We need a tow-behind lawn roller, the water-filled kind, for people with a ride-on mower and a big lawn. They use it in spring to press down frost heave and mole hills, and after sowing. Plan on 2,000 a year. It should roll a strip at least 800 mm wide and weigh at least 100 kg when filled standing on level ground. It must never go over 140 kg, because that's what the small mowers may tow. Empty, keep it under 42 kg so two people can lift it.

It hitches to the mower's flat plate, up to 10 mm thick, with the owner's 1/2 inch (12.7 mm) pin. Work at about 5 km/h. People will catch a kerb, so a jerk at the hitch equal to the roller's full weight mustn't bend anything. They fill it with a 20 mm garden hose, and air has to get out past the hose. Before frost they must be able to drain it just by rolling it, with no more than 3 litres left inside. It lives outdoors or in a damp shed, nobody will grease it, and worn running parts should be replaceable at home with hand tools.

Dealers get it on a 1,200 x 800 mm pallet, and the customer can finish the job with spanners. We're a general metalwork shop: presses, brakes, rolls, saws, laser, lathes, mills, the usual welding, and a paint line. Outside we can get castings, forgings, plastic and rubber mouldings, plating and any standard part.

# The design

## What the weights and the kerb ask for

The filled roller must weigh between 100 and 140 kg, and the empty one less than 42 kg. Most of the weight is therefore water, and the drum's volume comes first.

At about 125 kg brim-full, the jerk is 125 × 9.81 = 1,226 N. I design for 1,250 N at the hitch pin, or 625 N per side, in pull and in push. On soft turf I assume a pull of 0.3 of the weight, about 375 N.

Water 355 mm deep gives 3.5 kPa. I set the leak test at 10 kPa.

## Drum size and layout

The drum is 360 mm in diameter and 920 mm wide, in 2.5 mm sheet. Its flat ends are 894 mm apart inside. The volume is π/4 × 355² × 894, less the axle tube, or 88 litres.

| Choice | Taken | Alternative | Why it loses |
|---|---|---|---|
| Diameter | 360 mm | 300 mm | Holds 60 litres; about 92 kg even brim-full |
| | | 450 mm | Holds about 138 litres; with its steel far over 140 kg |
| Drum material | Steel | Polyethylene, 5 mm wall, same diameter | About 94 kg when filled level; needs a larger drum |
| Shell | 2.5 mm, 20 kg | 4 mm | Adds 12 kg; about 49 kg empty |
| Axle | Standing bar through the drum | A stub welded to each end | 625 N × 72.5 mm = 45 Nm bends a thin disc, reversing with every turn |
| Drawbar | Bolted on | Welded to the frame | 1,030 mm long overall; the pallet is 800 mm deep |
| Fill thread | G 1 | G 3/4 | Leaves about 160 mm² round a 20 mm hose, against 430 mm² |

## Keeping the water in and the bearings dry

A 32 x 4 mm tube runs through the drum and is welded to both ends. The axle stands still inside it, so no moving seal touches water. The tube is stepped to 30 mm at each end. The steps hold the heads 894 mm apart and square to the axle.

The heads are 3 mm discs set 10 mm inside the rims, which leaves a land for the fillet weld.

The fill port sits 138 mm from the axle. Rolled to the bottom, it leaves 2.6 litres. At 125 mm it would leave nearly 5. Further out, the boss would crowd the rim weld; 17 mm is left between boss and shell. The plug stops on a fibre ring, and its head passes the side arm with 31 mm to spare at the end of the drum's float.

## Axle, bushes and end float

At 5 km/h the drum turns at 74 rpm. Two acetal bushes run dry on a plated 20 mm bar. At the jerk each carries 625 / (20 × 22.5) = 1.4 MPa. Play is 0.3 mm on diameter.

The pull enters the axle 76 mm outboard of each bush's middle: 625 × 76.25 = 47.7 Nm, or 61 MPa in the bar. In normal work the bar bows 0.9 mm, with 2 mm of room in its tube.

A sleeve fits over each axle end, and an M14 bolt clamps the sleeve's floor to the axle's end face. The axle's length therefore sets the float: 1 mm at each end, with the bush flanges as thrust faces. A locking patch holds the bolt.

## A frame that opens to let the drum in

The sleeves go on from the sides, so a closed U-frame can't carry them. Each sleeve has a welded lug, and the arm hangs under it on one M10 bolt. The long socket on the axle keeps the lug square.

The arms, cross member and tongue share one 25 x 2 mm square tube. The pull bends the cross member outside the outer drawbar bolts: 625 × 272.5 = 170 Nm. At the bolt hole the section modulus is about 850 mm³, so the stress is 200 MPa. That calls for S355.

The braces are what carry the load out to those bolts. With a bare tongue on the 5 mm strip, the inner bolts would take it: 295 Nm and 347 MPa, right at yield. The braces also form the triangle that takes side force in corners.

At the tip, two plates leave a 25 mm gap for the mower's plate, with 14 mm holes for the pin.

## Making 2,000 a year

No piece needs a press tool or a mould.

| Piece | Material | Process | What it asks of the shape |
|---|---|---|---|
| Shell | S235, 2.5 mm | Laser cut, rolled, butt welded | Plain rectangle, no holes |
| Heads | S235, 3 mm | Laser cut | Flat; rim equal to the shell's bore |
| Axle tube | S235 tube | Sawn, turned; seats reamed after welding | Steps and lead-in chamfers |
| Fill boss | S235 thick tube | Turned; tapped after welding | Locating spigot |
| Axle | S235 bright bar | Sawn, drilled, tapped, zinc plated | Full bar diameter throughout |
| Bushes | Acetal rod | Turned | All cuts in one chucking |
| Sleeves | S235 bar | Turned | Flat socket floor |
| Arms, cross member, tongue | S355 tube | Sawn; arms and cross member drilled | Square cuts |
| Lugs, strip, clevis plates | S355 flat | Sawn, drilled | Plain holes |
| Braces | S235 flat | Mitre sawn | 45° at both ends |

The weldments are powder coated outside after welding, with threads, bush seats, sockets and the seal face masked.

Bought parts are the G 1 plug and fibre ring, two M14 bolts with washers, and six frame bolts with lock nuts and 4 mm thick washers. Those washers spread the bolt load towards the tube's side walls. A pair of rubber wheel chocks is to be bought in too and packed with the drawbar; it isn't in the model yet.

## From loose heads to a towed roller

1. Weld the boss into its head and tap it. Weld both heads to the axle tube.
2. Slide the rolled shell over the heads, strap it tight, and weld the seam and rims. Leak test, then ream the bush seats.
3. Weld the lugs to the sleeves, the arms to the cross member, and the drawbar. Coat the weldments.
4. Pass the axle through, press in the bushes, fit the sleeves and tighten the M14 bolts to 60 Nm.
5. Bolt the U-frame under the lugs.
6. The customer bolts on the drawbar with four M8 bolts. The fibre ring and plug go in last.

## Check against the brief

| Target | Verdict |
|---|---|
| Strip at least 800 mm | Met: 920 mm |
| At least 100 kg, filled level | Met: 37 + 79 = 116 kg |
| Never over 140 kg | Met: 125 kg brim-full |
| Empty under 42 kg | Met: about 37 kg |
| 10 mm hitch plate, 12.7 mm pin | Met: 25 mm gap, 14 mm holes |
| 5 km/h, no grease | Running is dry; bush life to be tested |
| Jerk of the full weight | Cross member 200 of 355 MPa, axle 61 of 225 MPa; shell at a kerb's edge to be worked out, welds and corners to be tested |
| 20 mm hose with an air gap | Met: 30.75 mm thread core |
| At most 3 litres after rolling | Met: 2.6 litres |
| Running parts replaceable at home | Met: bolted sleeves, loose axle; bushes drive out with a drift |
| Pallet 1,200 x 800 mm | Met with the drawbar off: 1,100 x 545 mm |
| Customer finishes with spanners | Not yet: a plain spanner can't hold the M8 bolts to 15 Nm; spacers needed, see below |
| Outdoors or damp shed | Coating and plating to be tested; bare inside still open |

Weak spots, open where I say so:

- Filled level, the drum spills at 79 of its 88 litres. Raising the plug's end by 150 mm gets in about 86.
- The inside is bare steel, so it must be drained after use, and even then 2.6 litres stay in. The bearings have no seals against grit. Both are open: the buyer must say how long the roller should last, then rust and bush wear decide whether an inner coating and seals are added.
- At the full jerk the axle would bow 2.9 mm, so it touches its tube for a moment.
- The frame bolts clamp plain tube. M8 stays at 15 Nm and M10 at 25 Nm, below the usual table values; a customer who pulls harder can dent the tube. Before release, spacers must go inside the tubes at all six bolts.
- The frame is no step. I estimate 194 MPa in a lug with 800 N on a front corner, still to be tested.

One more I don't accept: there is no brake, so it must be parked across a slope, and unhitched any other way up to 125 kg can run off downhill into someone. So a pair of rubber wheel chocks must come with every roller, and both go under the drum's downhill side before the hitch pin is pulled. They are loose, and neither drawn nor in the parts list. Before release their size must be chosen, and they must still be tested on wet grass with the drum full.

design.py (build123d, millimetres) builds the pieces and their assembly, and ends with product, the parts list, where each made piece names the folder of its shop programs. Its other words: bodies: what moves as one, the first standing still; joins: how the copies of a body hold; joints: a tree, each at 0 in the pose drawn; holds_by: the pair that keeps a setting, or hand, or load; stops: copies that meet at the end of a range; rolls: how it runs on the floor; order: each copy with the way it comes from, and how far; show: about six seconds of the product at work; comes_out: pulls right out; along: threaded on before the wire is fixed; yearly: how many are made in a year; spec: the ratings, loads, sizes and flows of such a product.

FILE: design.py
"""Tow-behind lawn roller: a water-filled steel drum in a square-tube frame with a bolted A-drawbar."""
from collections import namedtuple
from math import asin, atan2, cos, degrees, hypot, radians, sin

from build123d import *


# Drum
DRUM_D, DRUM_W = 360, 920
SHELL_T, HEAD_T = 2.5, 3
HEAD_INSET = 10
FIT_UP = 0.4  # play on diameter where a piece is set in for welding
CHAMFER = 0.5  # on turned and reamed ends
HEAD_D = DRUM_D - 2 * SHELL_T
HEAD_X = DRUM_W / 2 - HEAD_INSET  # outer face of a head

# Fill port: pipe thread G 1 (ISO 228) for a DIN 910 plug
PORT_R, PORT_ANGLE = 138, 58  # from the axle, and below the drawbar's plane
G1_D, G1_PITCH, G1_CORE_D, PLUG_LEAD_IN = 33.25, 2.309, 30.75, 1.5
BOSS_D, BOSS_H = 45, 11
SPIGOT_D, SPIGOT_L = 40, HEAD_T  # flush inside, so that it holds back no water
PLUG_COLLAR_D, PLUG_COLLAR_H, PLUG_AF, PLUG_HEAD_H, PLUG_L = 39, 5, 27, 11, 16
GASKET_D, GASKET_BORE, GASKET_T = 39, 33.3, 2  # DIN 7603 A ring of hard fibre; the plug stops on it at 30 Nm
RECESS_D, RECESS_DEPTH = 40, 1  # centres the ring

# The drum turns on a standing axle, which passes through a dry tube; the right end mirrors the left
AXLE_TUBE_D, AXLE_TUBE_WALL, AXLE_TUBE_L = 32, 4, 910
HEAD_SEAT_D, STEP_X = 30, HEAD_X - HEAD_T  # the tube's steps space and square the heads
BUSH_SEAT_D, BUSH_SEAT_L = 25, 24
AXLE_D = 20  # bright bar h9
BUSH_BORE, BUSH_D, BUSH_L = AXLE_D + 0.4, BUSH_SEAT_D + 0.1, 20  # pressed in, the bore closes by 0.1
BUSH_FLANGE_D, BUSH_FLANGE_T = 34, 2.5
END_PLAY = 1  # between each flange and its sleeve
SLEEVE_D, SLEEVE_L = 34, 80
SLEEVE_BORE, SLEEVE_FLOOR = 20.5, 6  # the axle bolt clamps this floor to the axle's end
SLEEVE_X = AXLE_TUBE_L / 2 + BUSH_FLANGE_T + END_PLAY  # inner end
SLEEVE_END = SLEEVE_X + SLEEVE_L
AXLE_END = SLEEVE_END - SLEEVE_FLOOR
AXLE_TAP_DRILL, AXLE_THREAD_L, AXLE_HOLE_L = 12, 29, 36

# Frame, measured from the axle; the drawbar points to -y
TUBE, TUBE_WALL, TUBE_R = 25, 2, 3
FLAT_T = 5
CROSS_L, CROSS_FRONT = 1070, 365
ARM_L = 305
ARM_X = (CROSS_L - TUBE) / 2
ARM_FRONT = CROSS_FRONT - TUBE
LUG_L, LUG_T, LUG_BOLT_Y = 80, 10, 72
FRAME_Z = -(LUG_T + TUBE) / 2  # the tubes hang under the lugs
M8_HOLE, M10_HOLE, M14_HOLE = 9, 11, 15
DRAIN_D, DRAIN_X = 5, 12  # under the closed, low end of each arm

# Drawbar
STRIP_L, STRIP_H = 530, 30
STRIP_BOLTS = (-250, -50, 50, 250)
STRIP_FRONT = CROSS_FRONT + FLAT_T
TONGUE_L = 400
BRACE_W, BRACE_LEG, MITRE = 35, 220, 45  # its outer edge spans the same leg along strip and tongue
CLEVIS_L, CLEVIS_LAP = 135, 55
HITCH_HOLE, HITCH_EDGE = 14, 25  # takes a 1/2 inch hitch pin
TIP_Y = STRIP_FRONT + TONGUE_L + CLEVIS_L - CLEVIS_LAP

# Fasteners: ISO 4017 bolt, washer, ISO 7040 nut
# The washer under each nut spans the tube, so that the side walls take the bolt's pull
Fastener = namedtuple("Fastener", "d pitch flats head length washer_bore washer_d washer_t nut nut_collar", defaults=(0, 0))
M8 = Fastener(8, 1.25, 13, 5.3, 45, 8.4, 21, 4, 6.8, 2.4)  # drawbar, 15 Nm
M10 = Fastener(10, 1.5, 16, 6.4, 55, 10.5, 25, 4, 8.4, 3)  # lugs, 25 Nm
M14 = Fastener(14, 2, 21, 8.8, 30, 15, 28, 2.5)  # axle ends, 60 Nm; a nylon patch on the thread locks them

# Unhitched, the frame leans on the tip of the lower clevis plate
TIP_DROP = TUBE / 2 + FLAT_T - FRAME_Z
LEAN = degrees(asin(DRUM_D / 2 / hypot(TIP_Y, TIP_DROP)) - atan2(TIP_DROP, TIP_Y))

ON_FLOOR = (Align.CENTER, Align.CENTER, Align.MIN)
HANGING = (Align.CENTER, Align.CENTER, Align.MAX)


def make_shell():
    """Rolled from one sheet; the butt weld is dressed flush."""
    with BuildPart() as shell:
        with BuildSketch():
            Circle(DRUM_D / 2)
            Circle(DRUM_D / 2 - SHELL_T, mode=Mode.SUBTRACT)
        extrude(amount=DRUM_W / 2, both=True)
    return shell.part


def make_plain_head():
    with BuildPart() as head:
        with BuildSketch():
            Circle(HEAD_D / 2)
        extrude(amount=HEAD_T)
        Hole((HEAD_SEAT_D + FIT_UP) / 2)
    return head.part


def make_fill_head():
    with BuildPart() as head:
        add(make_plain_head())
        with Locations((PORT_R, 0)):
            Hole((SPIGOT_D + FIT_UP) / 2)
    return head.part


def make_fill_boss():
    with BuildPart() as boss:
        Cylinder(BOSS_D / 2, BOSS_H, align=ON_FLOOR)
        Cylinder(SPIGOT_D / 2, SPIGOT_L, align=HANGING)
        chamfer(boss.edges().group_by(Axis.Z)[-1], CHAMFER)
        with Locations((0, 0, BOSS_H)):
            CounterBoreHole(G1_D / 2, RECESS_D / 2, RECESS_DEPTH)
    return boss.part


def make_gasket():
    with BuildPart() as gasket:
        Cylinder(GASKET_D / 2, GASKET_T, align=ON_FLOOR)
        Hole(GASKET_BORE / 2)
    return gasket.part


def make_axle_tube():
    with BuildPart() as tube:
        Cylinder(AXLE_TUBE_D / 2, STEP_X, align=ON_FLOOR)
        Cylinder(HEAD_SEAT_D / 2, AXLE_TUBE_L / 2, align=ON_FLOOR)
        with Locations((0, 0, AXLE_TUBE_L / 2)):
            CounterBoreHole(AXLE_TUBE_D / 2 - AXLE_TUBE_WALL, BUSH_SEAT_D / 2, BUSH_SEAT_L)
        chamfer(tube.edges().group_by(Axis.Z)[-1], CHAMFER)
        mirror(about=Plane.XY)
    return tube.part


def make_axle():
    with BuildPart() as axle:
        Cylinder(AXLE_D / 2, AXLE_END, align=ON_FLOOR)
        with Locations((0, 0, AXLE_END)):
            CounterBoreHole(AXLE_TAP_DRILL / 2, M14.d / 2, AXLE_THREAD_L, AXLE_HOLE_L)
        mirror(about=Plane.XY)
    return axle.part


def make_bush():
    with BuildPart() as bush:
        Cylinder(BUSH_D / 2, BUSH_L, align=HANGING)
        Cylinder(BUSH_FLANGE_D / 2, BUSH_FLANGE_T, align=ON_FLOOR)
        Hole(BUSH_BORE / 2)
        chamfer(bush.edges().group_by(Axis.Z)[0], CHAMFER)
    return bush.part


def make_sleeve():
    """Open at z = 0."""
    with BuildPart() as sleeve:
        Cylinder(SLEEVE_D / 2, SLEEVE_L, align=ON_FLOOR)
        with Locations(Rot(180, 0, 0)):
            CounterBoreHole(M14_HOLE / 2, SLEEVE_BORE / 2, SLEEVE_L - SLEEVE_FLOOR)
        chamfer(sleeve.edges().group_by(Axis.Z)[0], CHAMFER)
    return sleeve.part


def square_tube(length, holes=(), hole_d=0):
    """Along x from 0, with bolt holes along z."""
    with BuildPart() as tube:
        with BuildSketch(Plane.YZ):
            RectangleRounded(TUBE, TUBE, TUBE_R)
            RectangleRounded(TUBE - 2 * TUBE_WALL, TUBE - 2 * TUBE_WALL, TUBE_R - TUBE_WALL, mode=Mode.SUBTRACT)
        extrude(amount=length)
        for x in holes:
            with Locations((x, 0)):
                Hole(hole_d / 2)
    return tube.part


def flat_bar(length, width, thickness, holes, hole_d):
    """Along x from 0, with holes along z."""
    with BuildPart() as bar:
        with BuildSketch(Plane.YZ):
            Rectangle(width, thickness)
        extrude(amount=length)
        with Locations([(x, 0) for x in holes]):
            Hole(hole_d / 2)
    return bar.part


ARM_HOLES = [ARM_FRONT - LUG_BOLT_Y]
CROSS_HOLES = [CROSS_L / 2 + x for x in STRIP_BOLTS]
STRIP_HOLES = [STRIP_L / 2 + x for x in STRIP_BOLTS]
LUG_HOLES = [LUG_BOLT_Y - SLEEVE_D / 2]
CLEVIS_HOLES = [CLEVIS_L - HITCH_EDGE]
BRACE_L = hypot(BRACE_LEG, BRACE_LEG)


def make_side_arm():
    with BuildPart() as arm:
        add(square_tube(ARM_L, ARM_HOLES, M10_HOLE))
        with Locations(Pos(DRAIN_X, 0, -TUBE / 2) * Rot(180, 0, 0)):
            Hole(DRAIN_D / 2, TUBE / 2)
    return arm.part


def make_cross_member():
    return square_tube(CROSS_L, CROSS_HOLES, M8_HOLE)


def make_tongue():
    return square_tube(TONGUE_L)


def make_lug():
    return flat_bar(LUG_L, TUBE, LUG_T, LUG_HOLES, M10_HOLE)


def make_mounting_strip():
    return flat_bar(STRIP_L, STRIP_H, FLAT_T, STRIP_HOLES, M8_HOLE)


def make_clevis_plate():
    return flat_bar(CLEVIS_L, TUBE, FLAT_T, CLEVIS_HOLES, HITCH_HOLE)


def make_brace():
    """The long edge lies on the x axis."""
    with BuildPart() as brace:
        with BuildSketch():
            Trapezoid(BRACE_L, BRACE_W, MITRE, align=(Align.CENTER, Align.MIN))
        extrude(amount=FLAT_T)
    return brace.part


def hexagon(across_flats, height):
    """A head or nut on z = 0, its top corners turned off at 30 degrees."""
    with BuildPart() as head:
        with BuildSketch():
            RegularPolygon(across_flats / 2, 6, major_radius=False)
        extrude(amount=height)
        Cone(0.475 * across_flats + 3**0.5 * height, 0.475 * across_flats, height, align=ON_FLOOR, mode=Mode.INTERSECT)
    return head.part


def make_bolt(size):
    with BuildPart() as bolt:
        Cylinder(size.d / 2, size.length, align=HANGING)
        chamfer(bolt.edges().group_by(Axis.Z)[0], CHAMFER)
        add(hexagon(size.flats, size.head))
    return bolt.part


def make_washer(size):
    with BuildPart() as washer:
        Cylinder(size.washer_d / 2, size.washer_t, align=ON_FLOOR)
        Hole(size.washer_bore / 2)
    return washer.part


def make_lock_nut(size):
    with BuildPart() as nut:
        add(hexagon(size.flats, size.nut))
        Cylinder(0.47 * size.flats, size.nut + size.nut_collar, align=ON_FLOOR)
        fillet(nut.edges().group_by(Axis.Z)[-1], 1)
        Hole(size.d / 2)
    return nut.part


def make_fill_plug():
    # The thread's undercut below the collar is left out
    with BuildPart() as plug:
        Cylinder(G1_D / 2, PLUG_L, align=HANGING)
        Cylinder(PLUG_COLLAR_D / 2, PLUG_COLLAR_H, align=ON_FLOOR)
        chamfer(plug.edges().group_by(Axis.Z)[0], PLUG_LEAD_IN)
        chamfer(plug.edges().group_by(Axis.Z)[-1], CHAMFER)
        with Locations((0, 0, PLUG_COLLAR_H)):
            add(hexagon(PLUG_AF, PLUG_HEAD_H))
    return plug.part


# Places. AXIS is the frame's datum, in the middle of the axle.
AXIS = Pos(0, 0, DRUM_D / 2) * Rot(LEAN, 0, 0)
FRAME = AXIS * Pos(0, 0, FRAME_Z)
FORWARD, BACKWARD, FLIP = Rot(0, 0, -90), Rot(0, 0, 90), Rot(180, 0, 0)
SIDES = (-1, 1)
# Each end of the drum: z points outward along the axle, x toward the fill port
PORT_WAY = (0, -cos(radians(PORT_ANGLE)), -sin(radians(PORT_ANGLE)))
LEFT, RIGHT = ENDS = [AXIS * Plane(origin=(0, 0, 0), x_dir=PORT_WAY, z_dir=(side, 0, 0)).location for side in SIDES]
BOSS = LEFT * Pos(PORT_R, 0, HEAD_X)
GASKET = BOSS * Pos(0, 0, BOSS_H - RECESS_DEPTH)
PLUG = GASKET * Pos(0, 0, GASKET_T)
# Each frame bolt passes through one flat and one tube; its head lies on the flat, its washer and nut on the tube
LUG_SEATS = [AXIS * Pos(side * ARM_X, -LUG_BOLT_Y, LUG_T / 2) for side in SIDES]
STRIP_SEATS = [FRAME * Pos(x, -STRIP_FRONT, 0) * Rot(90, 0, 0) for x in STRIP_BOLTS]
UNDER_ARM, BEHIND_CROSS = FLIP * Pos(0, 0, LUG_T + TUBE), FLIP * Pos(0, 0, FLAT_T + TUBE)

if __name__ == "__main__":
    sleeve, bush, lug, arm, brace, clevis = make_sleeve(), make_bush(), make_lug(), make_side_arm(), make_brace(), make_clevis_plate()
    assembly = Compound(children=[
        LEFT * make_shell(),  # Shell-1
        LEFT * Pos(0, 0, STEP_X) * make_fill_head(),  # Fill head-1
        RIGHT * Pos(0, 0, STEP_X) * make_plain_head(),  # Plain head-1
        LEFT * make_axle_tube(),  # Axle tube-1
        BOSS * make_fill_boss(),  # Fill boss-1
        GASKET * make_gasket(),  # Gasket-1
        PLUG * make_fill_plug(),  # Fill plug-1
        *[end * Pos(0, 0, AXLE_TUBE_L / 2) * bush for end in ENDS],  # Bush
        LEFT * make_axle(),  # Axle-1
        *[end * Pos(0, 0, SLEEVE_X) * sleeve for end in ENDS],  # Sleeve
        *[end * Pos(0, 0, SLEEVE_END) * make_washer(M14) for end in ENDS],  # Axle washer
        *[end * Pos(0, 0, SLEEVE_END + M14.washer_t) * make_bolt(M14) for end in ENDS],  # Axle bolt
        *[AXIS * Pos(side * ARM_X, -SLEEVE_D / 2, 0) * FORWARD * lug for side in SIDES],  # Lug
        *[FRAME * Pos(side * ARM_X, -ARM_FRONT, 0) * BACKWARD * arm for side in SIDES],  # Side arm
        FRAME * Pos(-CROSS_L / 2, TUBE / 2 - CROSS_FRONT, 0) * Rot(90, 0, 0) * make_cross_member(),  # Cross member-1
        FRAME * Pos(-STRIP_L / 2, FLAT_T / 2 - STRIP_FRONT, 0) * Rot(90, 0, 0) * make_mounting_strip(),  # Mounting strip-1
        FRAME * Pos(0, -STRIP_FRONT, 0) * FORWARD * make_tongue(),  # Tongue-1
        *[FRAME * Pos(side * (TUBE + BRACE_LEG) / 2, -STRIP_FRONT - BRACE_LEG / 2, -FLAT_T / 2) * Rot(0, 0, side * MITRE) * brace for side in SIDES],  # Brace
        *[FRAME * Pos(0, CLEVIS_L - TIP_Y, side * (TUBE + FLAT_T) / 2) * FORWARD * clevis for side in SIDES],  # Clevis plate
        *[seat * make_bolt(M10) for seat in LUG_SEATS],  # Lug bolt
        *[seat * UNDER_ARM * make_washer(M10) for seat in LUG_SEATS],  # Lug washer
        *[seat * UNDER_ARM * Pos(0, 0, M10.washer_t) * make_lock_nut(M10) for seat in LUG_SEATS],  # Lug nut
        *[seat * make_bolt(M8) for seat in STRIP_SEATS],  # Drawbar bolt
        *[seat * BEHIND_CROSS * make_washer(M8) for seat in STRIP_SEATS],  # Drawbar washer
        *[seat * BEHIND_CROSS * Pos(0, 0, M8.washer_t) * make_lock_nut(M8) for seat in STRIP_SEATS],  # Drawbar nut
    ])


def point(place, x=0, y=0, z=0):
    return list((place * Pos(x, y, z)).position)


def way(place, x=0, y=0, z=0):
    return list((place * Pos(x, y, z)).position - place.position)


def copies(name, numbers):
    return [f"{name}-{n}" for n in numbers]


AHEAD, UP = way(AXIS, y=-1), way(AXIS, z=1)
BEHIND, DOWN = way(AXIS, y=1), way(AXIS, z=-1)
OUT = {1: [-1, 0, 0], 2: [1, 0, 0]}  # outward at the left and right end
PLUG_TURNS = 7 * 360
PLUG_UP = radians(270 - PORT_ANGLE - LEAN) * DRUM_D / 2  # rolled so far, the plug is at the top
PULL, TEST_BAR = 1250, 0.1  # a jerk at the hitch pin, equal to the filled weight; the leak test
S235, S355 = "mild steel S235", "structural steel S355"
COATED = {
    S235: ["Shell", "Fill head", "Plain head", "Axle tube", "Fill boss", "Sleeve", "Brace"],
    S355: ["Lug", "Side arm", "Cross member", "Mounting strip", "Tongue", "Clevis plate"],
}

product = {
    "name": "Tow-behind lawn roller, 92 cm",
    "yearly": 2000,
    "pieces": {
        # The paint is powder, outside only: the drum stays bare inside and is drained after use
        **{name: {"folder": name.lower().replace(" ", "_"), "material": steel, "finish": "gloss black paint"} for steel in COATED for name in COATED[steel]},
        "Axle": {"folder": "axle", "material": S235, "finish": "zinc steel"},
        "Bush": {"folder": "bush", "material": "acetal (POM)", "finish": "dark grey plastic"},
        "Gasket": {"bought": "flat sealing ring DIN 7603 33 x 39 x 2, vulcanised fibre", "material": "vulcanised fibre", "finish": "#303030 fibre", "grams": 0.8},
        "Fill plug": {"bought": "screw plug DIN910 G1, steel, hexagon head 27", "material": S235, "finish": "zinc steel", "grams": 210,
                      "threads": [{"male": True, "d": G1_D, "pitch": G1_PITCH, "from": [0, 0, 0], "to": [0, 0, -PLUG_L]}]},
        "Axle bolt": {"bought": "ISO4017 M14x30 with locking patch DIN 267-28", "finish": "#b3aa7d zinc steel"},  # yellow passivated
        "Axle washer": {"bought": "ISO7089 M14", "finish": "#303030 zinc steel"},  # black passivated
        "Lug bolt": {"bought": "ISO4017 M10x55", "finish": "zinc steel"},
        "Lug washer": {"bought": "thick washer DIN7349 M10, 25 x 4, zinc steel", "material": "mild steel", "finish": "zinc steel", "grams": 12.7},
        "Lug nut": {"bought": "ISO7040 M10", "finish": "zinc steel"},
        "Drawbar bolt": {"bought": "ISO4017 M8x45", "finish": "zinc steel"},
        "Drawbar washer": {"bought": "thick washer DIN7349 M8, 21 x 4, zinc steel", "material": "mild steel", "finish": "zinc steel", "grams": 9.1},
        "Drawbar nut": {"bought": "ISO7040 M8", "finish": "zinc steel"},
    },
    "bodies": {
        "frame": ["Cross member-1"],
        "drum": ["Shell-1", "Fill head-1", "Plain head-1", "Axle tube-1", "Fill boss-1", "Gasket-1", *copies("Bush", OUT)],
        "plug": ["Fill plug-1"],
    },
    "joins": [  # MIG welds, all round on the drum; their beads are not drawn
        ["Fill head-1", "Shell-1", "weld"],
        ["Plain head-1", "Shell-1", "weld"],
        ["Fill head-1", "Axle tube-1", "weld"],
        ["Plain head-1", "Axle tube-1", "weld"],
        ["Fill boss-1", "Fill head-1", "weld"],
        ["Tongue-1", "Mounting strip-1", "weld"],
        *[join for n in OUT for join in (
            [f"Lug-{n}", f"Sleeve-{n}", "weld"],
            [f"Side arm-{n}", "Cross member-1", "weld"],
            [f"Brace-{n}", "Mounting strip-1", "weld"],
            [f"Brace-{n}", "Tongue-1", "weld"],
            [f"Clevis plate-{n}", "Tongue-1", "weld"],
            [f"Bush-{n}", "Axle tube-1", "press"])],
    ],
    "joints": [
        {"name": "drum", "type": "hinge", "on": "frame", "moves": "drum", "at": point(AXIS), "axis": [1, 0, 0]},
        {"name": "plug", "type": "screw", "on": "drum", "moves": "plug", "at": point(PLUG), "axis": OUT[1], "pitch": G1_PITCH, "range": [0, PLUG_TURNS],
         "comes_out": True, "holds_by": ["Gasket-1", "Fill plug-1"]},
    ],
    "stops": [{"joint": "plug", "at": 0, "between": ["Fill plug-1", "Gasket-1"]}],
    "rolls": {"along": [0, -1, 0], "wheels": [["drum", "Shell-1"]]},  # in use the mower's hitch and pin hold the clevis off the ground
    "order": [
        {"group": "fill head", "steps": [{"put": ["Fill head-1"]}, {"put": ["Fill boss-1"], "from": OUT[1], "travel": 20}]},
        {"put": ["Axle tube-1"]},
        {"put": ["@fill head"], "from": OUT[1], "travel": 20},
        {"put": ["Plain head-1"], "from": OUT[2], "travel": 20},
        {"put": ["Shell-1"], "from": OUT[2], "travel": 940},  # it goes over with its seam open, is strapped tight on the heads, then welded
        # Each weldment is deburred and coated before axle, bushes and bolts go in
        {"put": ["Axle-1"], "from": OUT[1], "travel": 1010},
        *[step for n in OUT for step in (
            {"put": [f"Bush-{n}"], "from": OUT[n], "travel": 110},
            {"group": f"carrier {n}", "steps": [{"put": [f"Sleeve-{n}"]}, {"put": [f"Lug-{n}"], "from": AHEAD, "travel": 20}]},
            {"put": [f"@carrier {n}"], "from": OUT[n], "travel": 90},
            {"put": [f"Axle washer-{n}"], "from": OUT[n], "travel": 20},
            {"put": [f"Axle bolt-{n}"], "from": OUT[n], "travel": 40})],
        {"group": "U-frame", "steps": [
            {"put": ["Cross member-1"]},
            {"put": copies("Side arm", OUT), "from": BEHIND, "travel": 30}]},
        {"put": ["@U-frame"], "from": AHEAD, "travel": 180},
        {"put": copies("Lug bolt", OUT), "from": UP, "travel": 65},
        {"put": copies("Lug washer", OUT), "from": DOWN, "travel": 25},
        {"put": copies("Lug nut", OUT), "from": DOWN, "travel": 25},
        {"group": "drawbar", "steps": [
            {"put": ["Mounting strip-1"]},
            {"put": ["Tongue-1"], "from": AHEAD, "travel": 30},
            {"put": copies("Brace", OUT), "from": UP, "travel": 40},
            {"put": ["Clevis plate-1"], "from": DOWN, "travel": 20},
            {"put": ["Clevis plate-2"], "from": UP, "travel": 20}]},
        {"put": ["@drawbar"], "from": AHEAD, "travel": 50},
        {"put": copies("Drawbar bolt", range(1, 5)), "from": AHEAD, "travel": 55},
        {"put": copies("Drawbar washer", range(1, 5)), "from": BEHIND, "travel": 25},
        {"put": copies("Drawbar nut", range(1, 5)), "from": BEHIND, "travel": 25},
        {"put": ["Gasket-1"], "from": OUT[1], "travel": 20},
        {"put": ["Fill plug-1"], "from": OUT[1], "travel": 25},
    ],
    "spec": {
        "size": [None, None, DRUM_D],
        "grams": 37000,
        "mates": [["Fill boss-1", "G1"]],
        "loads": [{"on": f"Clevis plate-{n}", "newtons": PULL / 2, "way": AHEAD, "at": point(FRAME, y=HITCH_EDGE - TIP_Y, z=side * (TUBE + FLAT_T) / 2)}
                  for n, side in zip(OUT, SIDES)] + [{"in": "Shell-1", "bar": TEST_BAR}],
    },
    "show": [
        {"move": {"roll": PLUG_UP}, "seconds": 1.5},
        {"move": {"plug": PLUG_TURNS}, "seconds": 1},
        {"move": {"plug": 0}, "seconds": 1},
        {"move": {"roll": PLUG_UP + 1200}, "seconds": 2.5},
    ],
}
